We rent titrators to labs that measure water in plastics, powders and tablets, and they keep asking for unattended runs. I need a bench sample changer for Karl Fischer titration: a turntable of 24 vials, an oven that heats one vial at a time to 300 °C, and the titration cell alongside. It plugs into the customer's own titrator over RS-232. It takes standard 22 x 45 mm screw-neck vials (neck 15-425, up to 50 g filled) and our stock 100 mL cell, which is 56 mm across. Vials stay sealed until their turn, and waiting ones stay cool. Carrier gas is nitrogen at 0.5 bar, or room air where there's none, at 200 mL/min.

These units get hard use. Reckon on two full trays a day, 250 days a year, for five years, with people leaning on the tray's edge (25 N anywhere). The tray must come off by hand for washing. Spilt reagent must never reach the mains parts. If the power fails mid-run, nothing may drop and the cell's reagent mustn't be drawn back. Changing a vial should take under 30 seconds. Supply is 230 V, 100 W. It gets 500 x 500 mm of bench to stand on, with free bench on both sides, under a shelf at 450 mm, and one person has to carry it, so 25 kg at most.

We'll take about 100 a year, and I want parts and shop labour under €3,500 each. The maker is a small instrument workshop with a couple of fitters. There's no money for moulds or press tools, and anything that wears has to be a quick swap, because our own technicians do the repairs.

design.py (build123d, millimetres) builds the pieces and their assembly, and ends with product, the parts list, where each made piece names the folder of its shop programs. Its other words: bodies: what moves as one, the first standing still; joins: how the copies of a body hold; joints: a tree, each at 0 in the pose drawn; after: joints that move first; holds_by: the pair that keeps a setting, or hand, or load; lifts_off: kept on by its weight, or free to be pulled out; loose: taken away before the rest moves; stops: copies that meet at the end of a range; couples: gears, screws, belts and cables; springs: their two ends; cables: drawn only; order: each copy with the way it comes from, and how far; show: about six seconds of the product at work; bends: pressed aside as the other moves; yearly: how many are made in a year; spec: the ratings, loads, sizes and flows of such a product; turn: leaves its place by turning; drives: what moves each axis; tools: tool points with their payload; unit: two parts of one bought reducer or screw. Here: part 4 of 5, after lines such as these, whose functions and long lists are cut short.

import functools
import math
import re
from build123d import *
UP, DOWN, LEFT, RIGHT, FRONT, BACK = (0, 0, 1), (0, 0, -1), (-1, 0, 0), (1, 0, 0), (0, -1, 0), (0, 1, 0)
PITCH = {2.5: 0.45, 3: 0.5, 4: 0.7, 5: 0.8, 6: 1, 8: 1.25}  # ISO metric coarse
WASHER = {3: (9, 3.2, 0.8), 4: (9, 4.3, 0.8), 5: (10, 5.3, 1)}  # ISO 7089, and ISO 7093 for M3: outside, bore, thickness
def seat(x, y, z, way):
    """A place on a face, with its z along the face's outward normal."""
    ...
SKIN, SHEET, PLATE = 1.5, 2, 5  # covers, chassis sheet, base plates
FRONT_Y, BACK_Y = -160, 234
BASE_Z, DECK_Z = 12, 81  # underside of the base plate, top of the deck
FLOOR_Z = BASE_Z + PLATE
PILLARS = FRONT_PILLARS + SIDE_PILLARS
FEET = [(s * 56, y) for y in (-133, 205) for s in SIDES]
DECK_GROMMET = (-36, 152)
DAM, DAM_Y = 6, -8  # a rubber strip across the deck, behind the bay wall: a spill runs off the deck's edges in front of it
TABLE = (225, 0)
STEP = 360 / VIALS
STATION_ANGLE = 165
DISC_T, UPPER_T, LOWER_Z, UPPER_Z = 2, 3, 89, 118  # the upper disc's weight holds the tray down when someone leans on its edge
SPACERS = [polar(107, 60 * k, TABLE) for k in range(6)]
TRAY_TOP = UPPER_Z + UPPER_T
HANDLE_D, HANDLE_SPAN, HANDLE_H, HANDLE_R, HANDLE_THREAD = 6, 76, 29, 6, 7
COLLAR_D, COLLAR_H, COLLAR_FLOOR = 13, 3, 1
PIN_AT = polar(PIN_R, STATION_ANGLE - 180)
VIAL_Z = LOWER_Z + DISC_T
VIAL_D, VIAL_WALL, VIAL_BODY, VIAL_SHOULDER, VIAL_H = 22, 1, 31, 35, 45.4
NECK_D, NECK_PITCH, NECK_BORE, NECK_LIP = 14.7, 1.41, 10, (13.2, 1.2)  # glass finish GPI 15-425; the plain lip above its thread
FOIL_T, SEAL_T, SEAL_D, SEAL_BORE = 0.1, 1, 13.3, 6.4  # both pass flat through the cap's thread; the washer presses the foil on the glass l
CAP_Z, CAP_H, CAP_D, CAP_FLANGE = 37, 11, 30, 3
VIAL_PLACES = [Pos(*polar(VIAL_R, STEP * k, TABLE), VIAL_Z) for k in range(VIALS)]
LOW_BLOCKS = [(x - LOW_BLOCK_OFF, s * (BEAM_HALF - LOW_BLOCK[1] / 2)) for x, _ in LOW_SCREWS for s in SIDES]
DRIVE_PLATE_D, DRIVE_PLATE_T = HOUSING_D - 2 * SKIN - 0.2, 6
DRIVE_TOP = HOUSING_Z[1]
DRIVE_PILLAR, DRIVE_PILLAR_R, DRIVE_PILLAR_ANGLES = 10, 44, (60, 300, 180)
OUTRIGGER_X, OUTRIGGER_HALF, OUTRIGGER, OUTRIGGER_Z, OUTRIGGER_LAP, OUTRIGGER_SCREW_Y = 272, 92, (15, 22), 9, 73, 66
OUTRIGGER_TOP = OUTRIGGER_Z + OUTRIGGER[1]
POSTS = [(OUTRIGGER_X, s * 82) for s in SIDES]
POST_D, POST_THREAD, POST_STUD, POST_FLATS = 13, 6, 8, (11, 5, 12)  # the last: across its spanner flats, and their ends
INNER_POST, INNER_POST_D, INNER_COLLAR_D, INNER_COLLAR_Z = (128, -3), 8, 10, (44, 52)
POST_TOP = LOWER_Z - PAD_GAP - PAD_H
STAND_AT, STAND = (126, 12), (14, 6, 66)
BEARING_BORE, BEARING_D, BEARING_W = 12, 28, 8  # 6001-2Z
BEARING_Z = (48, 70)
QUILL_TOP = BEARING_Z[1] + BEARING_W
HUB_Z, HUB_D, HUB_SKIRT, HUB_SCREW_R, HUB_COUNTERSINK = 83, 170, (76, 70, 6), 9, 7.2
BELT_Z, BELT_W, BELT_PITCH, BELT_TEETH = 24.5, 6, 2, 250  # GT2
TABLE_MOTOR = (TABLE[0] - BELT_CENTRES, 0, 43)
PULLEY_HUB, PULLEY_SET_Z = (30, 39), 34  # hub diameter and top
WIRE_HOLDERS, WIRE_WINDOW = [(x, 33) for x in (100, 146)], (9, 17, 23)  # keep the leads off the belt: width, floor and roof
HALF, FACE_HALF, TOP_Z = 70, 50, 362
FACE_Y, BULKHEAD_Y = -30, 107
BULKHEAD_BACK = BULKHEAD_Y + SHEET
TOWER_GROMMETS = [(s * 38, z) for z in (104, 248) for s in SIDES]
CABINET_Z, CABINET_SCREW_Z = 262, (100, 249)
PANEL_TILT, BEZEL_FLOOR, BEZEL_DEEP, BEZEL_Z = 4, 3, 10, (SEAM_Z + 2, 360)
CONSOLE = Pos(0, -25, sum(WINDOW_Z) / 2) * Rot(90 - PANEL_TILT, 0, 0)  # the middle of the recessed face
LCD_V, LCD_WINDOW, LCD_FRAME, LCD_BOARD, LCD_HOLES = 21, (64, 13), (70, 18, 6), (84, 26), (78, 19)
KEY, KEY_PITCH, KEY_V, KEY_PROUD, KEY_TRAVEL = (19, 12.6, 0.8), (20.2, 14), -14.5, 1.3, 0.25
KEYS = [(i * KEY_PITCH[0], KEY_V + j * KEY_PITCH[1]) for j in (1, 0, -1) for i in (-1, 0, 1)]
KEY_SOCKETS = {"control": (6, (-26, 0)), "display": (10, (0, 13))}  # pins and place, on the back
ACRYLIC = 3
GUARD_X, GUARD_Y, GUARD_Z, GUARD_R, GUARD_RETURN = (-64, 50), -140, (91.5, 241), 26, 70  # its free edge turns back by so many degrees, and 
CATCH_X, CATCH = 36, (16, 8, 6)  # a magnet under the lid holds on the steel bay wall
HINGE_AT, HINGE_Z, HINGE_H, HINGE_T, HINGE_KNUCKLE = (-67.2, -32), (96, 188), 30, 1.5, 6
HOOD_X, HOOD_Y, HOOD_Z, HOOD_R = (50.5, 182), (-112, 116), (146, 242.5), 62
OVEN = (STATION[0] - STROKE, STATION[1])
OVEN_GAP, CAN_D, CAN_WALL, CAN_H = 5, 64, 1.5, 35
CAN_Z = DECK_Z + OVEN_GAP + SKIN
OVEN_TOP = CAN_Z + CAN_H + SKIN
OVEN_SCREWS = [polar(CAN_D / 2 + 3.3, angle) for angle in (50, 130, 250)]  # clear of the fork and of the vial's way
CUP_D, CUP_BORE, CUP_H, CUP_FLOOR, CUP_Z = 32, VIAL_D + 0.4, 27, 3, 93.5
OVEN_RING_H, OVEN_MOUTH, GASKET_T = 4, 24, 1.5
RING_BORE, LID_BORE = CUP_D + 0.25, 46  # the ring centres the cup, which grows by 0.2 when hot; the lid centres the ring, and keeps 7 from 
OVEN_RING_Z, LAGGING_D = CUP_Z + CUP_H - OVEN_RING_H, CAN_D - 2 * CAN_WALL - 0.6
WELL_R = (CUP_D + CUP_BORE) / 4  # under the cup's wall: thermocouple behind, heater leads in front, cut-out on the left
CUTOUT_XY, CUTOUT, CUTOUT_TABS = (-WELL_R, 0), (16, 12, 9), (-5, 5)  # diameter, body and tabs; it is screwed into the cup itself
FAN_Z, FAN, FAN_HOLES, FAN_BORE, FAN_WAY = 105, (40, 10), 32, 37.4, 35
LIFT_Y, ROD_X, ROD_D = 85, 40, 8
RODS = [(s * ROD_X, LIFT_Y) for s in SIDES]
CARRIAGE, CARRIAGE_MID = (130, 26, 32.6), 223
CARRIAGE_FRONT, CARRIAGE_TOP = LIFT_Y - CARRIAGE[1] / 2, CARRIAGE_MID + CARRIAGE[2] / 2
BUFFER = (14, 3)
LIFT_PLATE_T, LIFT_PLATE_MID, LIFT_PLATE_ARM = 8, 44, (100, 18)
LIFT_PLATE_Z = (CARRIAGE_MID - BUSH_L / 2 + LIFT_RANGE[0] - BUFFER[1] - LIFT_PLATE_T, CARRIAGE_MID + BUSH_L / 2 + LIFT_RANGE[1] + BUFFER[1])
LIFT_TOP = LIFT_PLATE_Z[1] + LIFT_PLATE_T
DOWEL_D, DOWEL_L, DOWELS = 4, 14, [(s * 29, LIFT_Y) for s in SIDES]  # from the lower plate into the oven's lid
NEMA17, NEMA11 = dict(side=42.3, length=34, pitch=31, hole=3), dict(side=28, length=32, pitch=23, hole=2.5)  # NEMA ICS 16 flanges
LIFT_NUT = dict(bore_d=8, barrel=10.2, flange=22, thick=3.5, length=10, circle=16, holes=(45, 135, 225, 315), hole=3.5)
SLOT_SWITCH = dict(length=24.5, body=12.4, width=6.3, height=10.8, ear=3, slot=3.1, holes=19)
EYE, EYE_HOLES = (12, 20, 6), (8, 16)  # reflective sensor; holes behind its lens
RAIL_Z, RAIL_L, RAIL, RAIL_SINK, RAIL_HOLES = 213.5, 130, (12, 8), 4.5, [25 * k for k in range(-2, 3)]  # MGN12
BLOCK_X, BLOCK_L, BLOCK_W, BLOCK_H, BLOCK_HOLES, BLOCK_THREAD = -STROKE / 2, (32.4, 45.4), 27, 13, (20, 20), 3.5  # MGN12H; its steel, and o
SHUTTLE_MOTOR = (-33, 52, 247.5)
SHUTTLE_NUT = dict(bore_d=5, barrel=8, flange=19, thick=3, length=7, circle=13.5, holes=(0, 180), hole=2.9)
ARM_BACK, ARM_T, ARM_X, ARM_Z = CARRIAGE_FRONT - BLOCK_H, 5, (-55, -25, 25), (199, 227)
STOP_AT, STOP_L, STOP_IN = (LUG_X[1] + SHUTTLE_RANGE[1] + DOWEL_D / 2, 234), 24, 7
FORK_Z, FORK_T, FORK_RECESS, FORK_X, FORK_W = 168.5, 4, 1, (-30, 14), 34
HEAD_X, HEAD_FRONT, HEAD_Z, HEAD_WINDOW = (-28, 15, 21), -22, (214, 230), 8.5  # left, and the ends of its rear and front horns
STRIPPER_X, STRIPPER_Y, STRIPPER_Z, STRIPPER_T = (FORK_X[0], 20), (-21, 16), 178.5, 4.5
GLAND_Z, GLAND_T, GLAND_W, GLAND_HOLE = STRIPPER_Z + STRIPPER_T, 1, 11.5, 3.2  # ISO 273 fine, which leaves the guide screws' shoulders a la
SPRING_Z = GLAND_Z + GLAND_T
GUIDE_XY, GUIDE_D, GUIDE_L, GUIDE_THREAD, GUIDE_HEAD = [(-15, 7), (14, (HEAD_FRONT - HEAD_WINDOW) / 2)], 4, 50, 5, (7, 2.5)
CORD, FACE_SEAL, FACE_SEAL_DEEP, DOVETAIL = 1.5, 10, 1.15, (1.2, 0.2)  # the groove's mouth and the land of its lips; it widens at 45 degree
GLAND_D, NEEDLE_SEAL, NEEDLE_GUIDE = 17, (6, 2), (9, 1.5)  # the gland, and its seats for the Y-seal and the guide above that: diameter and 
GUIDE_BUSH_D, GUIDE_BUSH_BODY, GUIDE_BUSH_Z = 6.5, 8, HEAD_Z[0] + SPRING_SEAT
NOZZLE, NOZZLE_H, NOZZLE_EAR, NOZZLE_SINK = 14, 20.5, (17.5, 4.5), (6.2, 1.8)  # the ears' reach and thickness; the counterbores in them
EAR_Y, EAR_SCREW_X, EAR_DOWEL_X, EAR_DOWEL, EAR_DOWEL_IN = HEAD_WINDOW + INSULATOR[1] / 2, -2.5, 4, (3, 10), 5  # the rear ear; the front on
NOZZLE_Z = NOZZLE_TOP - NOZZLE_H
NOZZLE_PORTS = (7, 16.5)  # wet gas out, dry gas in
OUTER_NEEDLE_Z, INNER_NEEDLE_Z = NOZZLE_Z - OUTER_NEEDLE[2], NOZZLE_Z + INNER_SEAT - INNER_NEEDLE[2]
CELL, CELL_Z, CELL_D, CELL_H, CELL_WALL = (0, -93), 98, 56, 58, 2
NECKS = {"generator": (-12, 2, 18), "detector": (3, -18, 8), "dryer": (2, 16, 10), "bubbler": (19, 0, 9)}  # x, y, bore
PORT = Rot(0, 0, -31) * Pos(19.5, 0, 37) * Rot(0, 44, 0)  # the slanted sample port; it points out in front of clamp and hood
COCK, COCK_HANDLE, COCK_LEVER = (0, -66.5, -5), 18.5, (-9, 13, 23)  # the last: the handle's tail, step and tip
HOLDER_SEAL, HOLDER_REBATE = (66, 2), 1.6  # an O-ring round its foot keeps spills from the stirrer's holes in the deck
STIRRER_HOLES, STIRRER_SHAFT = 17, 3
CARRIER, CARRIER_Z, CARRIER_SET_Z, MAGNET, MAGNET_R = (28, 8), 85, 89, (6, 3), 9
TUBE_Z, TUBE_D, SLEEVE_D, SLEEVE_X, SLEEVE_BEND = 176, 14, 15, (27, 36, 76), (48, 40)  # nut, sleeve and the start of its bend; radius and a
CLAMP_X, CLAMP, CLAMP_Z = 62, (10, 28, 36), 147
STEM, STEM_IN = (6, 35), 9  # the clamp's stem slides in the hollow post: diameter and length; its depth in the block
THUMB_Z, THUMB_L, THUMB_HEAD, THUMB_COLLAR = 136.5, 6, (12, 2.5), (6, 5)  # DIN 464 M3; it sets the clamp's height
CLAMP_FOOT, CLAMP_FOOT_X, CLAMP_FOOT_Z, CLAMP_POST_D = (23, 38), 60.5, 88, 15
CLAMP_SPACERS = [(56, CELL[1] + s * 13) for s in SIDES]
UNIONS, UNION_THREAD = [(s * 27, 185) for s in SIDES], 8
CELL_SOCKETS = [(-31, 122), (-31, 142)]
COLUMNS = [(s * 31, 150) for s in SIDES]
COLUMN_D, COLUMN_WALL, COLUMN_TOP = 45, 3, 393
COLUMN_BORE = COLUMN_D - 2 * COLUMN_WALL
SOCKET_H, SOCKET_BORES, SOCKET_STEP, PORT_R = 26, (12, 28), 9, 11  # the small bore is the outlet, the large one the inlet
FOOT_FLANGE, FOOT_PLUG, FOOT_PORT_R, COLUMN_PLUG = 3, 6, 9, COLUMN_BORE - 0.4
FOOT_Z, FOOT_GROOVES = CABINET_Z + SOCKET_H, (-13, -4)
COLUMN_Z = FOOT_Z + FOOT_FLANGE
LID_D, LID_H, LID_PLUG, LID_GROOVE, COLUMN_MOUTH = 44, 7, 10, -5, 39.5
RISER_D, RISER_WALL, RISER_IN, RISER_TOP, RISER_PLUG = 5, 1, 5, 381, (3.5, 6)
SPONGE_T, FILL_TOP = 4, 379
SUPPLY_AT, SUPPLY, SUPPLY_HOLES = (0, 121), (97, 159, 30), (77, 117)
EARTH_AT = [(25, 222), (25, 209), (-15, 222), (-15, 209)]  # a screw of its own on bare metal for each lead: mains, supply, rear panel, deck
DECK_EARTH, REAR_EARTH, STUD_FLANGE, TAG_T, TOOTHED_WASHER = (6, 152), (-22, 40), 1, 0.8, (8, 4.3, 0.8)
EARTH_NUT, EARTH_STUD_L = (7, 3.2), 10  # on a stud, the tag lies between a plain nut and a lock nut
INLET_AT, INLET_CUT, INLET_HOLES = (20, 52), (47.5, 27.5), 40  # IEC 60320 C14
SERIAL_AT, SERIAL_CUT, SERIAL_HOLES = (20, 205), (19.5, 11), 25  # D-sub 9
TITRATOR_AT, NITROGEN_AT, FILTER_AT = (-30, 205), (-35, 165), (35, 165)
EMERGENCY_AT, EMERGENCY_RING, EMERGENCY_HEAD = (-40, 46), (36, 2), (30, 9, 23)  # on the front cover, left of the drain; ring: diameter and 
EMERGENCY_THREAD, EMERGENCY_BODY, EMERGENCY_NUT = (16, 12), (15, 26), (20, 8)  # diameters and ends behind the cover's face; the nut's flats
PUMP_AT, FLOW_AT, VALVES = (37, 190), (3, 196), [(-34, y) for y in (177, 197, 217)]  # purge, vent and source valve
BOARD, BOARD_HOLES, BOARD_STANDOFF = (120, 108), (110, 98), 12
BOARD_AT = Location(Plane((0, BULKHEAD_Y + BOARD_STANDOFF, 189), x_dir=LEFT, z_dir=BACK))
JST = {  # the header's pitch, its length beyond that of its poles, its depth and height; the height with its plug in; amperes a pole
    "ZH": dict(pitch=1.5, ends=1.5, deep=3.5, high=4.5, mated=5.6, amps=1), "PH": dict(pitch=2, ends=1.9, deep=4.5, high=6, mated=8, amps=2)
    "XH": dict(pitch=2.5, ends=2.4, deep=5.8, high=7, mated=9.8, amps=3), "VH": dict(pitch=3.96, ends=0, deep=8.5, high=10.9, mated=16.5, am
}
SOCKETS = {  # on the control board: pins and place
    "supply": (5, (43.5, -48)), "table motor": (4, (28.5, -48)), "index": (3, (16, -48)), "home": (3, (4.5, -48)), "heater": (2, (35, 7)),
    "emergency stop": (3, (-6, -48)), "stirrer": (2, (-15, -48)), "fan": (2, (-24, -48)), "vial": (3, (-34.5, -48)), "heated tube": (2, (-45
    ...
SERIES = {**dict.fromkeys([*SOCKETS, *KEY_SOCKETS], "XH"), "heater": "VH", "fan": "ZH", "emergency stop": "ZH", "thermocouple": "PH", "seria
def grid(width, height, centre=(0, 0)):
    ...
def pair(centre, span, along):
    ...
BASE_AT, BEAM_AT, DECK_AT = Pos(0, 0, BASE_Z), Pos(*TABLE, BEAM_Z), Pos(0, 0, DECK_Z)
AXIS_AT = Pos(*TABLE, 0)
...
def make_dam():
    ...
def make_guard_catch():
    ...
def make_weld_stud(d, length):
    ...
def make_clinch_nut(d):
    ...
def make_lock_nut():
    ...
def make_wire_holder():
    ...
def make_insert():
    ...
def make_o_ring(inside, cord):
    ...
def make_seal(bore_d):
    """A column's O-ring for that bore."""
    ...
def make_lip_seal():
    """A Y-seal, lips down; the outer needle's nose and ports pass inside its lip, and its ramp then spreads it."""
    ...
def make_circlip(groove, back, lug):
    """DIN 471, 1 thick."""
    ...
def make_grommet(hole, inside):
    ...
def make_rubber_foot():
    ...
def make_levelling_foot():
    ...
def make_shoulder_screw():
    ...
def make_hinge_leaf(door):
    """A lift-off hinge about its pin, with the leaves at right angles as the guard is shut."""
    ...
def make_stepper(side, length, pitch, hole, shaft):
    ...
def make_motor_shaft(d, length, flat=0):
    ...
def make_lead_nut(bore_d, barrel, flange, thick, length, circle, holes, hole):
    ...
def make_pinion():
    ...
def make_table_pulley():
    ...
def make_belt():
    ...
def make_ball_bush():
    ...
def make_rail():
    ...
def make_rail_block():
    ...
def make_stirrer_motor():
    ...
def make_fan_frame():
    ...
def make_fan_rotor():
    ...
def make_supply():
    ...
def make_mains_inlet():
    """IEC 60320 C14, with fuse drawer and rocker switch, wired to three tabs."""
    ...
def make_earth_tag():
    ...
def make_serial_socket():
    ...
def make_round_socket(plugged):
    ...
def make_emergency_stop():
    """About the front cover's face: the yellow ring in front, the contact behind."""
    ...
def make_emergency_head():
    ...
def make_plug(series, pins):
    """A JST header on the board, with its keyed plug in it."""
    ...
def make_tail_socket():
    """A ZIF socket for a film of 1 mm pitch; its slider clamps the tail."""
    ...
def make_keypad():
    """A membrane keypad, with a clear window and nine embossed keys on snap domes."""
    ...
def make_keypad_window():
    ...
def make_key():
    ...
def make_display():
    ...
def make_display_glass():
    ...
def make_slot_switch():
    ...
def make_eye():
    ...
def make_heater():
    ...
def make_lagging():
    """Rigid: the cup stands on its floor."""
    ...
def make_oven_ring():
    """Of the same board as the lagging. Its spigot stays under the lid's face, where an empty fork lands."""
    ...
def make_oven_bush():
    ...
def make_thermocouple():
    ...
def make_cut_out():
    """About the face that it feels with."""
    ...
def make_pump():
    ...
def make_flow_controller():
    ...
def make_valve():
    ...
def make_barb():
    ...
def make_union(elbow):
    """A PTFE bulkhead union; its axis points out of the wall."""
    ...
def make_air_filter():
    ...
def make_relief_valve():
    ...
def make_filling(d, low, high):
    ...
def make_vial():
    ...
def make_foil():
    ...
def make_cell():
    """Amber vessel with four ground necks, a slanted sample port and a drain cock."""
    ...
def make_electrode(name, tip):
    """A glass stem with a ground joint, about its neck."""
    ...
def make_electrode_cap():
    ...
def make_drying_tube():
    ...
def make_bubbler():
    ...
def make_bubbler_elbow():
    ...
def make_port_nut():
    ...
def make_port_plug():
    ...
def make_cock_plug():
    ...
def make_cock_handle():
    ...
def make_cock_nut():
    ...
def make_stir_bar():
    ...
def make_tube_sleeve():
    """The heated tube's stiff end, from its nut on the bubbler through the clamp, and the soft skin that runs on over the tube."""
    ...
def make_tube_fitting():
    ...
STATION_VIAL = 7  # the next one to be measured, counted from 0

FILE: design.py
PARK = STATION_ANGLE - STEP * STATION_VIAL
GUIDES = [OVEN_AT * Pos(*at) for at in GUIDE_XY]
PINION_AT, TAILS = Pos(*TABLE_MOTOR[:2], BELT_Z), [Pos(*at, TRAY_TOP) for at in pair(TABLE, HANDLE_SPAN, BACK)]
NOZZLE_OUT, NOZZLE_IN = [OVEN_AT * seat(NOZZLE / 2, 0, NOZZLE_Z + z, RIGHT) for z in NOZZLE_PORTS]
RAIL_AT, FAN_AT = seat(0, CARRIAGE_FRONT, RAIL_Z, FRONT), seat(0, BULKHEAD_BACK, FAN_Z, BACK)
STIRRER_AT, CUTOUT_AT = Pos(*CELL, UNDER_DECK), OVEN_AT * Pos(*CUTOUT_XY, CUP_Z)
SUPPLY_PLACE = Pos(*SUPPLY_AT, FLOOR_Z)
PUMP_PLACE, FLOW_PLACE, PURGE_VALVE, VENT_VALVE, SOURCE_VALVE = [Pos(*at, DECK_Z) for at in (PUMP_AT, FLOW_AT, *VALVES)]
INLET, SERIAL, TITRATOR, NITROGEN, FILTER = [seat(x, BACK_Y, z, BACK) for x, z in (INLET_AT, SERIAL_AT, TITRATOR_AT, NITROGEN_AT, FILTER_AT)]
EMERGENCY = seat(EMERGENCY_AT[0], FRONT_Y + 1, EMERGENCY_AT[1], FRONT)
BAY_FITTINGS = [seat(x, FACE_Y, z, FRONT) for x, z in UNIONS + CELL_SOCKETS]
PANEL_NUTS = [at * seat(0, 0, -SKIN, DOWN) for at in BAY_FITTINGS + [TITRATOR, NITROGEN, FILTER]]
COLUMN_BARBS = [seat(x + off, y, CABINET_Z, DOWN) for x, y in COLUMNS for off in (-PORT_R, 0)]  # in, out
NECK_AT = {name: CELL_AT * Pos(x, y) for name, (x, y, _) in NECKS.items()}
COCK_AT, SLEEVE_AT = CELL_AT * seat(*COCK, RIGHT), Pos(0, CELL[1], TUBE_Z)
KEY_PLACES = [CONSOLE * Pos(*at, KEY_PROUD) for at in KEYS]
GREY_KEYS = KEY_PLACES[:6] + KEY_PLACES[7:8]
ALL_PLUGS = [((SERIES[name], SOCKETS[name][0]), at) for name, at in PLUGS.items()] + [((SERIES[name], KEY_SOCKETS[name][0]), at) for name, at in KEY_PLUGS.items()]


def screws(name):
    standard, places = SCREWS[name]
    return [at * make_screw(standard) for at in places]


def at_each(piece, places, z=0):
    return [(at if isinstance(at, Location) else Pos(*at)) * Pos(0, 0, z) * piece for at in places]


def far_side(name, grip):
    """The places of the nuts of a set of screws."""
    return [at * seat(0, 0, -grip, DOWN) for at in SCREWS[name][1]]


def washers(name):
    outside, inside, thick = WASHER[size_of(SCREWS[name][0])[0]]
    return at_each(make_ring(outside, inside, thick), SCREWS[name][1], -thick)


def plugs(series, pins):
    return at_each(make_plug(series, pins), [at for kind, at in ALL_PLUGS if kind == (series, pins)])


if __name__ == "__main__":
    key, slot_switch, eye, union = make_key(), make_slot_switch(), make_eye(), make_union(False)
    assembly = Compound(children=[
        BASE_AT * make_base_plate(),  # Base plate-1
        *at_each(make_rubber_foot(), FEET, BASE_Z),  # Rubber foot
        *at_each(make_pillar(), PILLARS, FLOOR_Z),  # Pillar
        DECK_AT * make_deck(),  # Deck-1
        OVEN_AT * Pos(*CUTOUT_XY, UNDER_DECK) * make_deck_collar(),  # Deck collar-1
        Pos(0, DAM_Y, DECK_Z) * make_dam(),  # Dam-1
        BASE_AT * make_front_cover(),  # Front cover-1
        EMERGENCY * make_emergency_stop(),  # Emergency stop-1
        EMERGENCY * make_emergency_head(),  # Emergency stop head-1
        EMERGENCY * seat(0, 0, -SKIN, DOWN) * make_nut(EMERGENCY_THREAD[0], *EMERGENCY_NUT),  # Emergency stop nut-1
        Pos(-SIDE_X, 0, 0) * make_left_plinth_side(),  # Left plinth side-1
        Pos(SIDE_X, 0, 0) * make_right_plinth_side(),  # Right plinth side-1
        Pos(SIDE_X, 0, 0) * make_spill_tray(),  # Spill tray-1
        Pos(*DECK_GROMMET, DECK_Z) * make_grommet(25, 19),  # Deck grommet-1
        BEAM_AT * make_beam(),  # Beam-1
        *washers("Beam screw"),  # Beam washer
        *washers("Saddle screw"),  # Saddle washer
        *at_each(make_wire_holder(), WIRE_HOLDERS, BASE_Z),  # Wire holder
        *at_each(make_clinch_nut(3), [at for _, at in CLINCH_NUTS[3]]),  # Small clinch nut
        *at_each(make_clinch_nut(4), [at for _, at in CLINCH_NUTS[4]]),  # Large clinch nut
        Pos(OUTRIGGER_X, 0, OUTRIGGER_Z) * make_outrigger(),  # Outrigger-1
        *at_each(make_levelling_foot(), POSTS),  # Levelling foot
        *at_each(make_nut(6, 10, 3), POSTS, OUTRIGGER_Z - 3),  # Foot nut
        *at_each(make_post(), POSTS, OUTRIGGER_TOP),  # Post
        Pos(*INNER_POST, BASE_Z) * make_inner_post(),  # Inner post-1
        *at_each(make_post_pad(), POSTS + [INNER_POST], POST_TOP),  # Post pad
        Pos(*STAND_AT, BASE_Z) * make_sensor_stand(),  # Sensor stand-1
        HOME_EYE_AT * eye,  # Home sensor-1
        *at_each(make_low_block(), LOW_BLOCKS, BASE_Z),  # Cover block
        AXIS_AT * make_low_cover(),  # Low cover-1
        AXIS_AT * make_drive_housing(),  # Drive housing-1
        *at_each(make_drive_pillar(), [AXIS_AT * Rot(0, 0, a - 180) * Pos(-DRIVE_PILLAR_R, 0) for a in DRIVE_PILLAR_ANGLES], BASE_Z),  # Drive pillar
        Pos(*TABLE, DRIVE_TOP - DRIVE_PLATE_T) * make_drive_plate(),  # Drive plate-1
        Pos(*TABLE, QUILL_TOP) * make_quill(),  # Bearing housing-1
        *at_each(make_ring(BEARING_D, 17.3, BEARING_W), [(*TABLE, z) for z in BEARING_Z]),  # Bearing outer ring
        *at_each(make_ring(17.1, BEARING_BORE, BEARING_W), [(*TABLE, z) for z in BEARING_Z]),  # Bearing inner ring
        Pos(*TABLE, BEARING_Z[0] + BEARING_W) * make_bearing_spacer(),  # Bearing spacer-1
        Pos(*TABLE, BEARING_Z[0] + BEARING_W) * make_inner_spacer(),  # Inner spacer-1
        Pos(*TABLE, QUILL_TOP) * make_bearing_cap(),  # Bearing cap-1
        AXIS_AT * make_spindle(),  # Spindle-1
        Pos(*TABLE, BEARING_Z[0] - 1) * make_circlip(11.5, 1.8, 3.3),  # Spindle circlip-1
        Pos(*TABLE, HUB_Z) * make_hub(),  # Hub-1
        Pos(*TABLE, LOWER_Z) * Pos(*PIN_AT) * Rot(0, 0, STATION_ANGLE) * make_diamond_pin(),  # Drive pin-1
        Pos(*TABLE, BELT_Z) * make_table_pulley(),  # Table pulley-1
        Pos(*TABLE, PULLEY_HUB[1]) * make_index_wheel(),  # Index wheel-1
        INDEX_SWITCH_AT * slot_switch,  # Index switch-1
        Pos(*TABLE_MOTOR[:2], FLOOR_Z) * make_motor_saddle(),  # Motor saddle-1
        TABLE_MOTOR_AT * make_stepper(**NEMA17, shaft=5),  # Table motor-1
        TABLE_MOTOR_AT * make_motor_shaft(5, 24, 15),  # Table motor shaft-1
        PINION_AT * make_pinion(),  # Pinion-1
        PINION_AT * make_belt(),  # Belt-1
        Pos(*TABLE, LOWER_Z) * make_lower_disc(),  # Lower disc-1
        Pos(*TABLE, UPPER_Z) * make_upper_disc(),  # Upper disc-1
        *at_each(make_disc_spacer(), SPACERS, VIAL_Z),  # Disc spacer
        Pos(*TABLE, LOWER_Z) * make_centre_bush(),  # Centre bush-1
        Pos(*TABLE, LOWER_Z) * Pos(*PIN_AT) * make_drive_bush(),  # Drive bush-1
        Pos(*TABLE, TRAY_TOP + COLLAR_FLOOR) * make_handle(),  # Handle-1
        *at_each(make_handle_collar(), TAILS),  # Handle collar
        *at_each(make_vial(), VIAL_PLACES),  # Vial
        *at_each(make_vial_ring(), VIAL_PLACES, VIAL_SHOULDER),  # Vial ring
        *at_each(make_ring(SEAL_D, SEAL_BORE, SEAL_T), VIAL_PLACES, VIAL_H + FOIL_T),  # Cap washer
        *at_each(make_foil(), VIAL_PLACES, VIAL_H),  # Foil
        *at_each(make_cap(), VIAL_PLACES, CAP_Z),  # Cap
        BULKHEAD_AT * make_bulkhead(),  # Bulkhead-1
        *at_each(make_grommet(16, 12), [seat(x, BULKHEAD_Y, z, FRONT) for x, z in TOWER_GROMMETS]),  # Tower grommet
        FACE_AT * make_bay_wall(),  # Bay wall-1
        Location() * make_left_side_panel(),  # Left side panel-1
        Location() * make_right_side_panel(),  # Right side panel-1
        *at_each(make_insert(), INSERTS),  # Insert
        FACE_AT * make_control_cover(),  # Control cover-1
        *at_each(make_weld_stud(3, 16), STUDS),  # Bezel stud
        *at_each(make_nut(3, 5.5, 2.4), STUDS, BEZEL_DEEP),  # Bezel nut
        CONSOLE * make_bezel(),  # Bezel-1
        LCD_AT * make_display(),  # Display-1
        LCD_AT * make_display_glass(),  # Display glass-1
        KEY_BOARD_AT * make_key_board(),  # Key board-1
        CONSOLE * make_keypad(),  # Keypad-1
        CONSOLE * Pos(0, LCD_V) * make_keypad_window(),  # Keypad window-1
        *at_each(key, GREY_KEYS),  # Key
        KEY_PLACES[6] * key,  # Stop key-1
        KEY_PLACES[8] * key,  # Start key-1
        BOARD_AT * make_control_board(),  # Control board-1
        *at_each(make_ring(4.2, 3, BOARD_STANDOFF), BOARD_STANDOFFS),  # Board standoff
        *plugs("XH", 2),  # Two-pole plug
        *plugs("XH", 3),  # Three-pole plug
        *plugs("XH", 4),  # Four-pole plug
        *plugs("XH", 5),  # Five-pole plug
        *plugs("XH", 6),  # Six-pole plug
        *plugs("XH", 10),  # Display plug
        *plugs("PH", 2),  # Small two-pole plug
        *plugs("PH", 3),  # Small three-pole plug
        *plugs("PH", 4),  # Small four-pole plug
        *plugs("ZH", 2),  # Miniature two-pole plug
        *plugs("ZH", 3),  # Miniature three-pole plug
        *plugs("VH", 2),  # Large two-pole plug
        TAIL_SOCKET_AT * make_tail_socket(),  # Keypad socket-1
        FAN_AT * make_fan_frame(),  # Fan-1
        FAN_AT * make_fan_rotor(),  # Fan rotor-1
        REAR_AT * make_rear_panel(),  # Rear panel-1
        *at_each(make_cabinet_side(), [Pos(x, (BULKHEAD_Y + BACK_Y) / 2, 0) for x in (SKIN - HALF, HALF)]),  # Cabinet side
        SUPPLY_PLACE * make_supply(),  # Power supply-1
        *at_each(make_earth_tag(), EARTH_TAGS),  # Earth tag
        *at_each(make_ring(*TOOTHED_WASHER), EARTH_AT, FLOOR_Z + TAG_T),  # Earth washer
        *at_each(make_weld_stud(4, EARTH_STUD_L), EARTH_STUDS),  # Earth stud
        *at_each(make_nut(4, *EARTH_NUT), EARTH_STUDS, STUD_FLANGE),  # Earth nut
        *at_each(make_lock_nut(), EARTH_TAGS[len(EARTH_AT):], TAG_T),  # Earth lock nut
        INLET * make_mains_inlet(),  # Mains inlet-1
        SERIAL * make_serial_socket(),  # Serial socket-1
        *at_each(make_nut(3, 5.5, 2.4), far_side("Serial screw", 1 + SKIN)),  # Serial nut
        TITRATOR * make_round_socket(False),  # Titrator socket-1
        *at_each(make_round_socket(True), BAY_FITTINGS[2:]),  # Cell socket
        *at_each(union, [BAY_FITTINGS[0], NITROGEN]),  # Union
        BAY_FITTINGS[1] * make_union(True),  # Elbow union-1
        FILTER * make_air_filter(),  # Air filter-1
        *at_each(make_nut(UNION_THREAD, 13, 4), PANEL_NUTS),  # Panel nut
        PUMP_PLACE * make_pump(),  # Air pump-1
        FLOW_PLACE * make_flow_controller(),  # Flow controller-1
        *at_each(make_valve(), [PURGE_VALVE, VENT_VALVE, SOURCE_VALVE]),  # Valve
        *at_each(make_column_socket(), COLUMNS, CABINET_Z),  # Column socket
        *at_each(make_barb(), COLUMN_BARBS + [NOZZLE_IN]),  # Barb
        *at_each(make_relief_valve(), [seat(x + PORT_R, y, CABINET_Z, DOWN) for x, y in COLUMNS]),  # Relief valve
        *at_each(make_column_foot(), COLUMNS, FOOT_Z),  # Column foot
        *at_each(make_seal(SOCKET_BORES[0]), COLUMNS, FOOT_Z + FOOT_GROOVES[0]),  # Outlet seal
        *at_each(make_seal(SOCKET_BORES[1]), COLUMNS, FOOT_Z + FOOT_GROOVES[1]),  # Inlet seal
        *at_each(make_column_tube(), COLUMNS, COLUMN_Z),  # Column tube
        *at_each(make_riser(), COLUMNS, COLUMN_Z + FOOT_PLUG - RISER_IN),  # Riser
        *at_each(make_pin(*RISER_PLUG), COLUMNS, RISER_TOP - RISER_PLUG[1]),  # Filter plug
        *at_each(make_filling(COLUMN_BORE + 1, 0, SPONGE_T), COLUMNS, COLUMN_Z + FOOT_PLUG),  # Sponge
        Pos(*COLUMNS[0]) * make_filling(COLUMN_BORE - 0.6, COLUMN_Z + FOOT_PLUG + SPONGE_T, FILL_TOP - 3),  # Silica gel-1
        Pos(*COLUMNS[1]) * make_filling(COLUMN_BORE - 0.6, COLUMN_Z + FOOT_PLUG + SPONGE_T, FILL_TOP),  # Zeolite-1
        *at_each(make_column_lid(), COLUMNS, COLUMN_TOP),  # Column lid
        *at_each(make_seal(COLUMN_MOUTH), COLUMNS, COLUMN_TOP + LID_GROOVE),  # Lid seal
        *at_each(make_ring(8, 3.2, OVEN_GAP), [OVEN_AT * Pos(*at) for at in OVEN_SCREWS], DECK_Z),  # Oven spacer
        *washers("Oven foot screw"),  # Oven washer
        *at_each(make_oven_bush(), pair(OVEN, 2 * WELL_R, BACK), DECK_Z),  # Oven bush
        Pos(*OVEN, CAN_Z - SKIN) * make_oven_floor(),  # Oven floor-1
        *at_each(make_nut(3, 5.5, CAN_H), [OVEN_AT * Pos(*at) for at in OVEN_SCREWS], CAN_Z),  # Oven pillar
        Pos(*OVEN, CAN_Z) * make_oven_can(),  # Oven can-1
        Pos(*OVEN, CAN_Z) * make_lagging(),  # Lagging-1

        Pos(*OVEN, CUP_Z) * make_heater(),  # Heater-1
        Pos(*OVEN, CUP_Z) * make_oven_cup(),  # Oven cup-1
        Pos(OVEN[0], OVEN[1] + WELL_R, CUP_Z) * make_thermocouple(),  # Thermocouple-1
        Pos(*OVEN, OVEN_RING_Z) * make_oven_ring(),  # Insulating ring-1
        Pos(*OVEN, OVEN_RING_Z + OVEN_RING_H + 1) * make_ring(CAN_D - 4, LID_BORE + 1, GASKET_T),  # Oven gasket-1
        Pos(*OVEN, OVEN_TOP - SKIN) * make_oven_lid(),  # Oven lid-1
        CUTOUT_AT * make_cut_out(),  # Thermal cut-out-1
        *at_each(make_nut(3, 5.5, 20), [VIAL_EYE_AT * Pos(0, y) for y in EYE_HOLES], -20),  # Sensor standoff
        VIAL_EYE_AT * eye,  # Vial sensor-1
        *at_each(make_lift_plate(), [(0, LIFT_Y, z) for z in LIFT_PLATE_Z]),  # Lift plate
        *at_each(make_pin(DOWEL_D, DOWEL_L), DOWELS, LIFT_PLATE_Z[0] + LIFT_PLATE_T - DOWEL_L),  # Oven dowel
        *at_each(make_pin(ROD_D, LIFT_TOP - LIFT_PLATE_Z[0]), RODS, LIFT_PLATE_Z[0]),  # Guide rod
        *at_each(make_ring(BUFFER[0], ROD_D - 0.3, BUFFER[1]), [(*at, z) for z in (LIFT_PLATE_Z[0] + LIFT_PLATE_T, LIFT_PLATE_Z[1] - BUFFER[1]) for at in RODS]),  # Buffer
        LIFT_MOTOR_AT * make_stepper(**NEMA17, shaft=LIFT_NUT["bore_d"]),  # Lift motor-1
        LIFT_MOTOR_AT * make_motor_shaft(LIFT_NUT["bore_d"], 100),  # Lift lead screw-1
        LIFT_NUT_AT * make_lead_nut(**LIFT_NUT),  # Lift nut-1
        *at_each(slot_switch, LIFT_SWITCHES),  # Lift switch
        *at_each(make_nut(3, 5.5, 2.4), far_side("Lift switch screw", SLOT_SWITCH["ear"] + SHEET)),  # Switch nut
        CARRIAGE_AT * make_carriage(),  # Carriage-1
        *at_each(make_ball_bush(), RODS, CARRIAGE_MID),  # Ball bush
        *at_each(make_circlip(14.3, 2.2, 3.6), [Pos(*at, z) * Rot(0, 0, 180) for z in (CARRIAGE_TOP - CARRIAGE[2] - 1.1, CARRIAGE_TOP + 0.1) for at in RODS]),  # Bush circlip
        CARRIAGE_AT * make_lift_flag(),  # Lift flag-1
        RAIL_AT * make_rail(),  # Rail-1
        RAIL_AT * Pos(BLOCK_X, 0) * make_rail_block(),  # Rail block-1
        seat(STOP_AT[0], CARRIAGE_FRONT + STOP_IN, STOP_AT[1], FRONT) * make_pin(DOWEL_D, STOP_L),  # Stop pin-1
        Pos(*SHUTTLE_MOTOR) * make_shuttle_bracket(),  # Shuttle bracket-1
        SHUTTLE_MOTOR_AT * make_stepper(**NEMA11, shaft=SHUTTLE_NUT["bore_d"]),  # Shuttle motor-1
        SHUTTLE_MOTOR_AT * make_motor_shaft(SHUTTLE_NUT["bore_d"], 96),  # Shuttle lead screw-1
        SHUTTLE_NUT_AT * make_lead_nut(**SHUTTLE_NUT),  # Shuttle nut-1
        SHUTTLE_EYE_AT * eye,  # Shuttle sensor-1
        Pos(0, ARM_BACK, RAIL_Z) * make_shuttle_arm(),  # Shuttle arm-1
        Pos(*OVEN, HEAD_Z[0]) * make_head_block(),  # Head block-1
        Pos(*OVEN, FORK_Z) * make_fork(),  # Fork-1
        *at_each(make_guide_bush(), GUIDES, GUIDE_BUSH_Z),  # Guide bush
        *at_each(make_pin(*EAR_DOWEL), [OVEN_AT * at for at in EAR_DOWELS], HEAD_Z[1] - EAR_DOWEL_IN),  # Nozzle dowel
        *at_each(make_nozzle_insulator(), [OVEN_AT * at for at in EARS], HEAD_Z[1]),  # Nozzle insulator
        Pos(*OVEN, NOZZLE_Z) * make_nozzle_body(),  # Nozzle body-1
        Pos(*OVEN, OUTER_NEEDLE_Z) * make_outer_needle(),  # Outer needle-1
        Pos(*OVEN, INNER_NEEDLE_Z) * make_inner_needle(),  # Inner needle-1
        Pos(*OVEN, STRIPPER_Z) * make_nozzle_cover(),  # Nozzle cover-1
        Pos(*OVEN, STRIPPER_Z + FACE_SEAL_DEEP - CORD / 2) * make_o_ring(FACE_SEAL, CORD),  # Face seal-1
        Pos(*OVEN, STRIPPER_Z) * make_seal_gland(),  # Seal gland-1
        Pos(*OVEN, GLAND_Z - NEEDLE_GUIDE[1] - NEEDLE_SEAL[1]) * make_lip_seal(),  # Needle seal-1
        Pos(*OVEN, GLAND_Z - NEEDLE_GUIDE[1]) * make_needle_guide(),  # Needle guide-1
        Pos(*OVEN, GLAND_Z) * make_gland_plate(),  # Gland plate-1
        *at_each(make_nozzle_spring(), GUIDES, SPRING_Z),  # Nozzle spring
        *at_each(make_shoulder_screw(), GUIDES, SPRING_Z),  # Guide screw
        NOZZLE_OUT * make_tube_fitting(),  # Heated tube fitting-1
        STIRRER_AT * make_stirrer_motor(),  # Stirrer motor-1
        STIRRER_AT * make_motor_shaft(STIRRER_SHAFT, CARRIER_Z + CARRIER[1] - UNDER_DECK, CARRIER[1]),  # Stirrer shaft-1
        Pos(*CELL, CARRIER_Z) * make_magnet_carrier(),  # Magnet carrier-1
        *at_each(make_pin(*MAGNET), pair(CELL, 2 * MAGNET_R, RIGHT), CARRIER_Z + CARRIER[1] - MAGNET[1]),  # Magnet
        Pos(*CELL, DECK_Z) * make_cell_holder(),  # Cell holder-1
        Pos(*CELL, DECK_Z + HOLDER_REBATE / 2) * make_o_ring(*HOLDER_SEAL),  # Holder seal-1
        CELL_AT * make_cell(),  # Cell-1
        CELL_AT * seat(0, 0, CELL_WALL + 3.5, RIGHT) * make_stir_bar(),  # Stir bar-1
        NECK_AT["generator"] * make_electrode("generator", 14),  # Generator electrode-1
        NECK_AT["detector"] * make_electrode("detector", 16),  # Detector electrode-1
        *at_each(make_electrode_cap(), [NECK_AT["generator"], NECK_AT["detector"]]),  # Electrode cap
        NECK_AT["dryer"] * make_drying_tube(),  # Drying tube-1
        NECK_AT["bubbler"] * make_bubbler(),  # Bubbler-1
        NECK_AT["bubbler"] * make_bubbler_elbow(),  # Bubbler elbow-1
        CELL_AT * PORT * make_port_nut(),  # Port nut-1
        CELL_AT * PORT * make_port_plug(),  # Port plug-1
        COCK_AT * make_cock_plug(),  # Cock plug-1
        COCK_AT * seat(0, 0, COCK_HANDLE, RIGHT) * make_cock_handle(),  # Cock handle-1
        COCK_AT * Pos(0, 0, -18) * make_cock_nut(),  # Cock nut-1
        SLEEVE_AT * make_tube_sleeve(),  # Heated tube sleeve-1
        *at_each(make_ring(6, 3.2, CLAMP_FOOT_Z - DECK_Z), CLAMP_SPACERS, DECK_Z),  # Clamp spacer
        Pos(CLAMP_FOOT_X, CELL[1], CLAMP_FOOT_Z) * make_clamp_foot(),  # Clamp foot-1
        Pos(CLAMP_X, CELL[1], CLAMP_FOOT_Z + SHEET) * make_clamp_post(),  # Clamp post-1
        Pos(CLAMP_X, CELL[1], CLAMP_Z + STEM_IN - STEM[1]) * make_pin(*STEM),  # Clamp stem-1
        seat(CLAMP_X + STEM[0] / 2 + THUMB_L, CELL[1], THUMB_Z, RIGHT) * make_thumb_screw(),  # Thumb screw-1
        Pos(CLAMP_X, CELL[1], CLAMP_Z) * make_clamp_block(),  # Clamp block-1
        Pos(CLAMP_X, CELL[1], CLAMP_Z + CLAMP[2]) * make_clamp_strap(),  # Clamp strap-1
        *at_each(make_hinge_leaf(False), [(*HINGE_AT, z) for z in HINGE_Z]),  # Hinge pin leaf
        *at_each(make_hinge_leaf(True), [(*HINGE_AT, z) for z in HINGE_Z]),  # Hinge eye leaf
        Pos(0, 0, GUARD_Z[0]) * make_guard_wall(),  # Guard wall-1
        Pos(0, 0, GUARD_Z[1] - ACRYLIC) * make_guard_lid(),  # Guard lid-1
        Pos(CATCH_X, FACE_Y, GUARD_Z[1] - ACRYLIC) * make_guard_catch(),  # Guard catch-1
        *at_each(make_nut(3, 5.5, 2.4), far_side("Guard screw", HINGE_T + ACRYLIC)),  # Guard nut
        BULKHEAD_AT * make_shield_plate(),  # Shield plate-1
        Pos(0, 0, HOOD_Z[0]) * make_hood_wall(),  # Hood wall-1
        Pos(0, 0, HOOD_Z[1] - ACRYLIC) * make_hood_top(),  # Hood top-1
        *screws("Foot screw"),  # Foot screw
        *screws("Pillar screw"),  # Pillar screw
        *screws("Deck screw"),  # Deck screw
        *screws("Beam screw"),  # Beam screw
        *screws("Front cover screw"),  # Front cover screw
        *screws("Side cover screw"),  # Side cover screw
        *screws("Spill tray screw"),  # Spill tray screw
        *screws("Supply screw"),  # Supply screw
        *screws("Earth screw"),  # Earth screw
        *screws("Saddle screw"),  # Saddle screw
        *screws("Table motor screw"),  # Table motor screw
        *screws("Pinion set screw"),  # Pinion set screw
        *screws("Drive pillar screw"),  # Drive pillar screw
        *screws("Drive plate screw"),  # Drive plate screw
        *screws("Quill screw"),  # Quill screw
        *screws("Pulley set screw"),  # Pulley set screw
        *screws("Hub screw"),  # Hub screw
        *screws("Index screw"),  # Index screw
        *screws("Index switch screw"),  # Index switch screw
        *screws("Housing screw"),  # Housing screw
        *screws("Outrigger screw"),  # Outrigger screw
        *screws("Low block screw"),  # Low block screw
        *screws("Low cover screw"),  # Low cover screw
        *screws("Inner post screw"),  # Inner post screw
        *screws("Stand screw"),  # Stand screw
        *screws("Home eye screw"),  # Home eye screw
        *screws("Lower disc screw"),  # Lower disc screw
        *screws("Upper disc screw"),  # Upper disc screw
        *screws("Handle screw"),  # Handle screw
        *screws("Bulkhead screw"),  # Bulkhead screw
        *screws("Bay foot screw"),  # Bay foot screw
        *screws("Bay wall screw"),  # Bay wall screw
        *screws("Side panel screw"),  # Side panel screw
        *screws("Control cover screw"),  # Control cover screw
        *screws("Display screw"),  # Display screw
        *screws("Key board screw"),  # Key board screw
        *screws("Shelf screw"),  # Shelf screw
        *screws("Rear panel screw"),  # Rear panel screw
        *screws("Cabinet screw"),  # Cabinet screw
        *screws("Inlet screw"),  # Inlet screw
        *screws("Serial screw"),  # Serial screw
        *screws("Board screw"),  # Board screw
        *screws("Fan screw"),  # Fan screw
        *screws("Gas unit screw"),  # Gas unit screw
        *screws("Column screw"),  # Column screw
        *screws("Oven foot screw"),  # Oven foot screw
        *screws("Oven lid screw"),  # Oven lid screw
        *screws("Lift plate screw"),  # Lift plate screw
        *screws("Rod set screw"),  # Rod set screw
        *screws("Lift motor screw"),  # Lift motor screw
        *screws("Lift nut screw"),  # Lift nut screw
        *screws("Lift switch screw"),  # Lift switch screw
        *screws("Flag screw"),  # Flag screw
        *screws("Rail screw"),  # Rail screw
        *screws("Shuttle bracket screw"),  # Shuttle bracket screw
        *screws("Shuttle motor screw"),  # Shuttle motor screw
        *screws("Shuttle nut screw"),  # Shuttle nut screw
        *screws("Shuttle eye screw"),  # Shuttle eye screw
        *screws("Arm screw"),  # Arm screw
        *screws("Head screw"),  # Head screw
        *screws("Fork screw"),  # Fork screw
        *screws("Nozzle screw"),  # Nozzle screw
        *screws("Vial eye screw"),  # Vial eye screw
        *screws("Eye standoff screw"),  # Eye standoff screw
        *screws("Stirrer screw"),  # Stirrer screw
        *screws("Carrier set screw"),  # Carrier set screw
        *screws("Holder screw"),  # Holder screw
        *screws("Clamp foot screw"),  # Clamp foot screw
        *screws("Clamp post screw"),  # Clamp post screw
        *screws("Clamp set screw"),  # Clamp set screw
        *screws("Strap screw"),  # Strap screw
        *screws("Sleeve set screw"),  # Sleeve set screw
        *screws("Hinge screw"),  # Hinge screw
        *screws("Guard screw"),  # Guard screw
        *screws("Shield screw"),  # Shield screw
        *screws("Hood screw"),  # Hood screw
    ])


# ---- The product ----
DARK, PALE, SMOKED = "#22303a paint", "#cfcfcb paint", "#b89aa6 clear"
STEEL, SHEET_STEEL, STAINLESS, TURNING_STAINLESS = "mild steel S235", "steel DC01", "stainless steel 304", "stainless steel 303"
ALUMINIUM, ACETAL = "aluminium 6061-T6", "acetal (POM)"
MADE = {  # material and finish: the pieces
    (STEEL, DARK): "Base plate, Beam, Outrigger, Deck collar",
    (STEEL, "blackened steel"): "Sensor stand",
    (STEEL, "zinc steel"): "Pillar, Cover block, Drive pillar, Drive plate, Bearing housing, Lift plate",
    (SHEET_STEEL, DARK): "Deck, Front cover, Left plinth side, Right plinth side, Low cover, Drive housing, Bay wall, Control cover, Rear panel, Cabinet side, Bulkhead",
    (SHEET_STEEL, "zinc steel"): "Motor saddle, Shuttle bracket",
    (STAINLESS, "stainless steel"): "Lower disc, Upper disc, Index wheel, Bearing cap, Spill tray, Oven floor, Oven lid, Oven can, Lift flag, Gland plate, Outer needle, "
                                    "Inner needle, Nozzle body, Nozzle spring, Clamp foot, Clamp strap, Shield plate, Handle",
    (TURNING_STAINLESS, "stainless steel"): "Post, Inner post, Spindle, Disc spacer, Centre bush, Drive bush, Handle collar, Nozzle cover, Seal gland, Clamp post",
    ("brass C360", "brass"): "Guide bush",
    (ALUMINIUM, "aluminium"): "Hub, Bearing spacer, Inner spacer, Cap, Column socket, Column foot, Oven cup, Carriage, Shuttle arm, Head block, Fork, Magnet carrier",
    (ALUMINIUM, "black anodised"): "Clamp block",
    (ACETAL, "black plastic"): "Cell holder",
    (ACETAL, "white plastic"): "Post pad",
    ("PTFE", "#9cc3e6 plastic"): "Vial ring",
    ("PTFE", "white plastic"): "Needle guide",
    ("phenolic laminate", "#7a4a26 plastic"): "Nozzle insulator",
    ("acrylic", "clear"): "Column tube, Riser, Column lid",
    ("acrylic", SMOKED): "Guard wall, Guard lid, Hood wall, Hood top",
    ("PA12", PALE): "Left side panel, Right side panel",
    ("PA12", DARK): "Bezel",
    ("FR4", "green"): "Key board, Control board",
}


def thread(d, start, end, male=False, pitch=None):
    return {"male": male, "d": d, "pitch": pitch or PITCH[d], "from": list(start), "to": list(end)}


def tapped(d, z, places):
    return [thread(d, (*at, z[0]), (*at, z[1])) for at in places]


def bought(name, material, finish, grams=None, threads=(), **words):
    return {"bought": name, "material": material, "finish": finish, **({"grams": grams} if grams else {}), **({"threads": list(threads)} if threads else {}), **words}


def motor_holes(size):
    return tapped(size["hole"], (0, -4.5), grid(size["pitch"], size["pitch"]))


TABLE_STEPPER = "NEMA stepper motor 17, 42 x 34, D shaft 5, 0.26 N m, 1.3 A"
LIFT_STEPPER = "lead screw stepper motor 17 x 34, Tr8 x 2, 100 long, 120 N, 1.3 A"
SHUTTLE_STEPPER = "lead screw stepper motor 11 x 32, Tr5 x 4, 96 long, 0.06 N m, 0.67 A"
RAIL_UNIT, FAN_UNIT = "profile rail and carriage miniature 12, long, 130 long, 3.72 kN", "axial fan with brushless motor, 40 x 40 x 10, 24 V 1.2 W"
STIRRER_UNIT, LCD_UNIT = "DC motor 24.4 x 30, 24 V 2 W, D shaft 3", "LCD module 20 x 2 characters, backlit, 5 V"
CELL_UNIT = "coulometric Karl Fischer cell unit, 100 mL, with electrodes, bubbler and drain cock"
KEYPAD_UNIT = "membrane keypad, 9 keys on snap domes of 2.5 N, clear window, self-adhesive, with bare film tail of 11 tracks at 1 mm"
HEATED_TUBE = "heated PTFE transfer tube 3 x 2, self-regulating, 24 V 15 W"
EMERGENCY_UNIT = "latching emergency-stop button for a 16 mm hole, red head 30 on a yellow ring, turned to release, one positive-opening contact, sealed, with nut and lead"
SLOT_UNIT, EYE_UNIT = "slotted optical switch, 3 mm gap, 5 V, with lead", "reflective optical sensor, 5 V, with lead"
PLUG_NAMES = {("XH", 2): "Two-pole plug", ("XH", 3): "Three-pole plug", ("XH", 4): "Four-pole plug", ("XH", 5): "Five-pole plug", ("XH", 6): "Six-pole plug", ("XH", 10): "Display plug",
              ("PH", 2): "Small two-pole plug", ("PH", 3): "Small three-pole plug", ("PH", 4): "Small four-pole plug", ("ZH", 2): "Miniature two-pole plug", ("ZH", 3): "Miniature three-pole plug", ("VH", 2): "Large two-pole plug"}
PANEL_THREAD = [thread(UNION_THREAD, (0, 0, 0), (0, 0, -10), True, 1)]
PORT_THREAD = [thread(5, (0, 0, 0), (0, 0, -4), True)]
BOUGHT = {
    **{name: {"bought": standard} for name, (standard, _) in SCREWS.items()},
    **{name: {"bought": SCREWS[name][0], "finish": "stainless steel"} for name in ("Lower disc screw", "Upper disc screw", "Handle screw", "Outrigger screw", "Strap screw", "Clamp foot screw",
                                                                                    "Clamp set screw", "Sleeve set screw", "Nozzle screw")},
    **{name: {"bought": standard, "finish": "stainless steel"} for name, standard in (("Nozzle dowel", "ISO2338 3x10"), ("Clamp stem", "ISO2338 6x35"))},
    **{name: {"bought": standard} for name, standard in {
        "Foot nut": "ISO4035 M6", "Panel nut": "ISO4035 M8x1", "Bezel nut": "ISO4032 M3", "Guard nut": "ISO4032 M3", "Serial nut": "ISO4032 M3", "Switch nut": "ISO4032 M3",
        "Earth nut": "ISO4032 M4", "Earth lock nut": "ISO10511 M4", "Small clinch nut": "CLINCH M3", "Large clinch nut": "CLINCH M4", "Board standoff": "STANDOFF M3x12",
        "Insert": "INSERT M3x4", "Oven dowel": "ISO2338 4x14", "Stop pin": "ISO2338 4x24", "Bearing outer ring": "BEARING 6001", "Bearing inner ring": "BEARING 6001",
        "Saddle washer": "ISO7089 M4", "Beam washer": "ISO7089 M5", "Magnet": "MAGNET 6x3", "Lid seal": "ORING 36x2", "Inlet seal": "ORING 24.5x2", "Outlet seal": "ORING 8.5x2"}.items()},
    "Drive pin": bought("diamond locating pin 6, cone tip, ground shank 6 m6 x 6", "stainless steel", "ground steel", 1.6),
    "Bezel stud": bought("weld stud ISO 13918 PT M3 x 16", STEEL, "copper", 0.9, [thread(3, (0, 0, 2), (0, 0, 16), True)]),
    "Earth stud": bought("weld stud ISO 13918 PT M4 x 10", STEEL, "copper", 1, [thread(4, (0, 0, STUD_FLANGE), (0, 0, EARTH_STUD_L), True)]),
    "Earth washer": bought("toothed lock washer DIN 6797 A, M4", "spring steel", "zinc steel", 0.15),
    "Oven washer": bought("large washer ISO 7093 M3, 9 x 0.8", "stainless steel", "stainless steel", 0.35),
    "Wire holder": bought("self-adhesive wire saddle on a stem, 24 high", "pa6", "white plastic", 0.8),
    "Thumb screw": bought("knurled thumb screw DIN 464 M3 x 6", "stainless steel", "stainless steel", 3.6, [thread(3, (0, 0, 0), (0, 0, -THUMB_L), True)]),
    "Dam": bought("self-adhesive solid EPDM strip 6 x 6, cut to 134", "rubber EPDM", "black rubber"),
    "Holder seal": {"bought": "ORING 66x2", "material": "rubber EPDM"},
    "Face seal": {"bought": "ORING 10x1.5", "material": "rubber FKM"},
    "Needle seal": bought("miniature lip seal (Y-seal) for a rod, 3.5 x 6 x 2", "rubber FKM", "black rubber"),
    "Rubber foot": bought("rubber foot 20 x 12, screw hole M4, 9 kg", "rubber", "black rubber", 4),
    "Levelling foot": bought("levelling foot M6 x 15, lobed base 18", "stainless steel", "stainless steel", 12, [thread(6, (0, 0, 4.5), (0, 0, 20), True)]),
    "Deck grommet": bought("rubber grommet for a 25 mm hole, 25 x 19, 2 mm panel", "rubber", "black rubber", 3, flexible=True),
    "Tower grommet": bought("rubber grommet for a 16 mm hole, 16 x 12, 2 mm panel", "rubber", "black rubber", 1.4, flexible=True),
    "Spindle circlip": bought("shaft circlip DIN 471 12 x 1, groove 11.5 x 1.1", "spring steel", "blackened steel", 0.5, flexible=True),
    "Bush circlip": bought("shaft circlip DIN 471 15 x 1, groove 14.3 x 1.1", "spring steel", "blackened steel", 0.7, flexible=True),
    "Table motor": bought(TABLE_STEPPER, "laminated steel", "black paint", 216, motor_holes(NEMA17)),
    "Table motor shaft": bought(TABLE_STEPPER, "stainless steel", "ground steel", 4),
    "Pinion": bought("GT2 pulley of 16 teeth for a 6 mm belt, bore 5, one set screw", "aluminium 6061", "aluminium", 3.3, [thread(3, (-2.5, 0, 7.5), (-6.5, 0, 7.5))]),
    "Table pulley": bought("timing pulley GT2, 96 teeth, 6 mm belt, bore 12, hub tapped 3 x M3", "aluminium 6061", "aluminium", 85,
                           [thread(4, *[(0, y / 2, PULLEY_SET_Z - BELT_Z) for y in (BEARING_BORE, PULLEY_HUB[0])])]
                           + tapped(3, (PULLEY_HUB[1] - BELT_Z, PULLEY_HUB[1] - BELT_Z - 6), [tuple(at.position)[:2] for at in seats(AXIS_AT, "Index screw")])),
    "Belt": bought("timing belt round-tooth 2 mm, 6 wide, endless, 500 long, 250 teeth", "rubber", "black rubber", 3.6, flexible=True),
    "Lift motor": bought(LIFT_STEPPER, "laminated steel", "black paint", 214, motor_holes(NEMA17)),
    "Lift lead screw": bought(LIFT_STEPPER, "stainless steel 304", "rolled steel", 35),
    "Lift nut": bought(LIFT_STEPPER, "brass", "brass", 14),
    "Shuttle motor": bought(SHUTTLE_STEPPER, "laminated steel", "black paint", 110, motor_holes(NEMA11)),
    "Shuttle lead screw": bought(SHUTTLE_STEPPER, "stainless steel 304", "rolled steel", 14),
    "Shuttle nut": bought(SHUTTLE_STEPPER, "brass", "brass", 7),
    "Guide rod": bought("hardened shaft 8 h6 x 132", "bearing steel", "ground steel", 52),
    "Ball bush": bought("linear ball bush LM8LUU, 8 x 15 x 45", "bearing steel", "ground steel", 31),
    "Buffer": bought("rubber buffer washer 8 x 14 x 3", "rubber", "black rubber", 0.4),
    "Rail": bought(RAIL_UNIT, "bearing steel", "ground steel", 85),
    "Rail block": bought(RAIL_UNIT, "bearing steel", "ground steel", 54, tapped(3, (BLOCK_H, BLOCK_H - BLOCK_THREAD), grid(*BLOCK_HOLES))),
    "Guide screw": bought("shoulder screw 4 x 50, M3 x 5, low head", "stainless steel", "ground steel", 6, [thread(3, (0, 0, 0), (0, 0, -GUIDE_THREAD), True)]),
    "Stirrer motor": bought(STIRRER_UNIT, "steel", "zinc steel", 48, tapped(3, (0, -4), pair((0, 0), STIRRER_HOLES, RIGHT))),
    "Stirrer shaft": bought(STIRRER_UNIT, "stainless steel", "ground steel", 1),
    "Fan": bought(FAN_UNIT, "pbt", "black plastic", 10),
    "Fan rotor": bought(FAN_UNIT, "pbt", "black plastic", 7),
    "Power supply": bought("enclosed power supply, 85-264 V AC to 24 V 150 W, 6.5 A, 159 x 97 x 30", "aluminium", "aluminium", 480, tapped(3, (0, 3.5), grid(*SUPPLY_HOLES))),
    "Mains inlet": bought("IEC appliance inlet with two-pole switch and 2 A fuse, C14, screwed", "pa6", "black plastic", 30),
    "Earth tag": bought("crimp ring terminal M4, 1.5-2.5 mm2", "copper, tinned", "tin", 0.7),
    "Serial socket": bought("D-sub 9 socket for RS-232C, with lead", "steel", "nickel", 8),
    "Titrator socket": bought("circular panel socket M8, 4 poles", "brass", "nickel", 6, PANEL_THREAD),
    "Cell socket": bought("circular panel socket M8, 2 poles, with its plug", "pa6", "black plastic", 6, PANEL_THREAD),
    **{name: bought(f"JST {series} header and plug, {pins} poles, {JST[series]['amps']} A", "pa6", "white plastic", round(0.08 * JST[series]["pitch"] * pins, 1))
       for (series, pins), name in PLUG_NAMES.items()},
    "Emergency stop": bought(EMERGENCY_UNIT, "pa6", "#f2c318 plastic", 11, [thread(EMERGENCY_THREAD[0], (0, 0, 0), (0, 0, -EMERGENCY_THREAD[1]), True, 1)]),
    "Emergency stop head": bought(EMERGENCY_UNIT, "pa6", "#c8201c plastic", 9),
    "Emergency stop nut": bought(EMERGENCY_UNIT, "pa6", "black plastic", 2, [thread(EMERGENCY_THREAD[0], (0, 0, 0), (0, 0, EMERGENCY_NUT[1]), pitch=1)]),
    "Keypad socket": bought("ZIF film connector, 11 poles at 1 mm, for a tail 0.3 thick, side entry", "pa6", "white plastic", 0.4),
    **{name: bought(KEYPAD_UNIT, "PET", finish)
       for name, finish in (("Keypad", "#22303a plastic"), ("Keypad window", "clear"), ("Key", "#a9adb0 plastic"), ("Stop key", "#f07a1e plastic"), ("Start key", "#16975a plastic"))},
    "Display": bought(LCD_UNIT, "FR4", "black plastic", 22),
    "Display glass": bought(LCD_UNIT, "glass", "#1f9a2c plastic", 4),
    **{name: bought(SLOT_UNIT, "pc", "black plastic", 2) for name in ("Index switch", "Lift switch")},
    **{name: bought(EYE_UNIT, "pc", "black plastic", 3) for name in ("Home sensor", "Vial sensor", "Shuttle sensor")},
    "Sensor standoff": bought("brass hexagon pillar M3 x 20, tapped through", "brass", "nickel", 3.5, tapped(3, (0, 20), [(0, 0)])),
    "Heater": bought("mica cup heater, bore 32, 24 V 50 W", "mica", "stainless steel", 20),
    "Lagging": bought("insulating cup of calcium silicate, bore 36.4, 1000 C", "calcium silicate ceramic", "white ceramic", 18),
    "Insulating ring": bought("insulating ring of calcium silicate board, 24 x 60, 0.08 W/m K, 1000 C", "calcium silicate ceramic", "white ceramic", 4),
    "Oven gasket": bought("silica felt gasket 47 x 60 x 1.5, 1000 C", "silica felt", "white felt", 0.4),
    "Thermocouple": bought("type K thermocouple, M3 screw-in, glass-fibre lead", "stainless steel", "stainless steel", 0.8, [thread(3, (0, 0, 0), (0, 0, 5), True)]),
    "Thermal cut-out": bought("ceramic bimetal thermal cut-out, M3 stud, opens at 330 C and stays open, 10 A", "steatite ceramic", "white ceramic", 6, [thread(3, (0, 0, 0), (0, 0, 5), True)]),
    "Oven spacer": bought("round ceramic spacer M3 x 5, outside 8", "steatite ceramic", "white ceramic", 0.6),
    "Oven pillar": bought("stainless hexagon pillar M3 x 35, tapped through", "stainless steel", "stainless steel", 5.3, tapped(3, (0, CAN_H), [(0, 0)])),
    "Oven bush": bought("ceramic lead-through bush 5 x 7.5", "steatite ceramic", "white ceramic", 1.2),
    "Clamp spacer": bought("round spacer M3 x 7, bore 3.2, outside 6", "stainless steel", "stainless steel", 1.1),
    "Air pump": bought("diaphragm air pump 24 V 3 W, 0.5 L/min", "pps", "black plastic", 75),
    "Flow controller": bought("mass flow controller 0 to 300 mL/min, 24 V 2 W", "aluminium", "aluminium", 120),
    "Valve": bought("3/2 solenoid valve, PTFE body, 24 V 2 W", "PTFE", "white plastic", 45),
    "Barb": bought("hose barb fitting M5, tube 3 x 2, with seal", "stainless steel", "stainless steel", 1.6, PORT_THREAD),
    "Relief valve": bought("miniature relief valve M5, opens at 5 kPa, with seal", "stainless steel", "stainless steel", 3, PORT_THREAD),  # spares the push-in lids a blocked line
    "Union": bought("PTFE bulkhead union M8 x 1, tube 3", "PTFE", "white plastic", 4, PANEL_THREAD),
    "Elbow union": bought("PTFE bulkhead elbow union M8 x 1, tube 3", "PTFE", "white plastic", 7, PANEL_THREAD),
    "Air filter": bought("panel air filter M8 x 1, porous polyethylene", "HDPE", "white plastic", 3, PANEL_THREAD),
    "Sponge": bought("filter sponge 40 x 4", "foam", "white foam", 0.2),
    "Filter plug": bought("polyester felt filter plug 3.5 x 6", "felt", "white felt"),
    "Silica gel": bought("indicating silica gel beads, 62 g", "silica gel", "#3f63b5 plastic", 62),
    "Zeolite": bought("zeolite 3A beads, 62 g", "zeolite", "#d6d2c4 plastic", 62),
    "Vial": bought("screw-neck sample vial 22 x 45, neck 15-425, borosilicate", "glass", "clear", 8, [thread(NECK_D, (0, 0, CAP_Z), (0, 0, VIAL_H - NECK_LIP[1]), True, NECK_PITCH)]),
    "Foil": bought("aluminium foil seal 13.3 x 0.1", "aluminium", "aluminium", flexible=True),
    "Cap washer": bought("PTFE washer 6.4 x 13.3 x 1", "PTFE", "white plastic", flexible=True),
    "Cell": bought(CELL_UNIT, "glass", "#46140d gloss"),
    **{name: bought(CELL_UNIT, "glass", "#a79fa2 gloss") for name in ("Generator electrode", "Detector electrode", "Drying tube", "Bubbler")},
    **{name: bought(CELL_UNIT, "PTFE", "white plastic") for name in ("Stir bar", "Bubbler elbow", "Port plug", "Cock plug")},
    **{name: bought(CELL_UNIT, "PP", finish) for name, finish in (("Electrode cap", "black plastic"), ("Port nut", "#b02a26 plastic"), ("Cock handle", "#e04a22 plastic"), ("Cock nut", "#e8722a plastic"))},
    "Heated tube sleeve": bought(HEATED_TUBE + ", cell end", "silicone", "#f0e4e2 plastic", 18),
    "Heated tube fitting": bought(HEATED_TUBE + ", nozzle end M5", "stainless steel", "stainless steel", 7, PORT_THREAD),
    "Hinge pin leaf": bought("lift-off hinge 30, pin leaf", "stainless steel", "stainless steel"),
    "Hinge eye leaf": bought("lift-off hinge 30, eye leaf", "stainless steel", "stainless steel"),
    "Guard catch": bought("magnet catch 16 x 8 x 6, 4 N", "ABS", "black plastic", 2),
}
PIECES = {name: {"folder": name.lower().replace(" ", "_"), "material": material, "finish": finish} for (material, finish), names in MADE.items() for name in names.split(", ")}
PIECES["Post"]["threads"] = [thread(POST_THREAD, (0, 0, -2), (0, 0, -POST_STUD), True)]
PIECES["Outrigger"]["threads"] = tapped(POST_THREAD, (0, OUTRIGGER[1]), [(0, y) for _, y in POSTS])


def copies(name, count=None, first=1):
    return [f"{name}-{k}" for k in range(first, (count or len(SCREWS[name][1])) + 1)]


def named(names):
    """Copies from a list of names: "Pin" is Pin-1, "Pin*3" all three, a set of screws all of its screws."""
    found = []
    for name in names.split(", "):
        name, _, count = name.partition("*")
        found += copies(name, int(count or 0)) if count or name in SCREWS else [name if name[0] == "@" or name[-1].isdigit() else name + "-1"]
    return found


def put(names, way=UP, travel=60):
    return [{"put": named(names), "from": [round(v, 4) for v in way], "travel": travel}]


def moved(names, *path):
    return [{"put": named(names), "path": [list(move) for move in path]}]


def start(name):
    return [{"put": named(name)}]
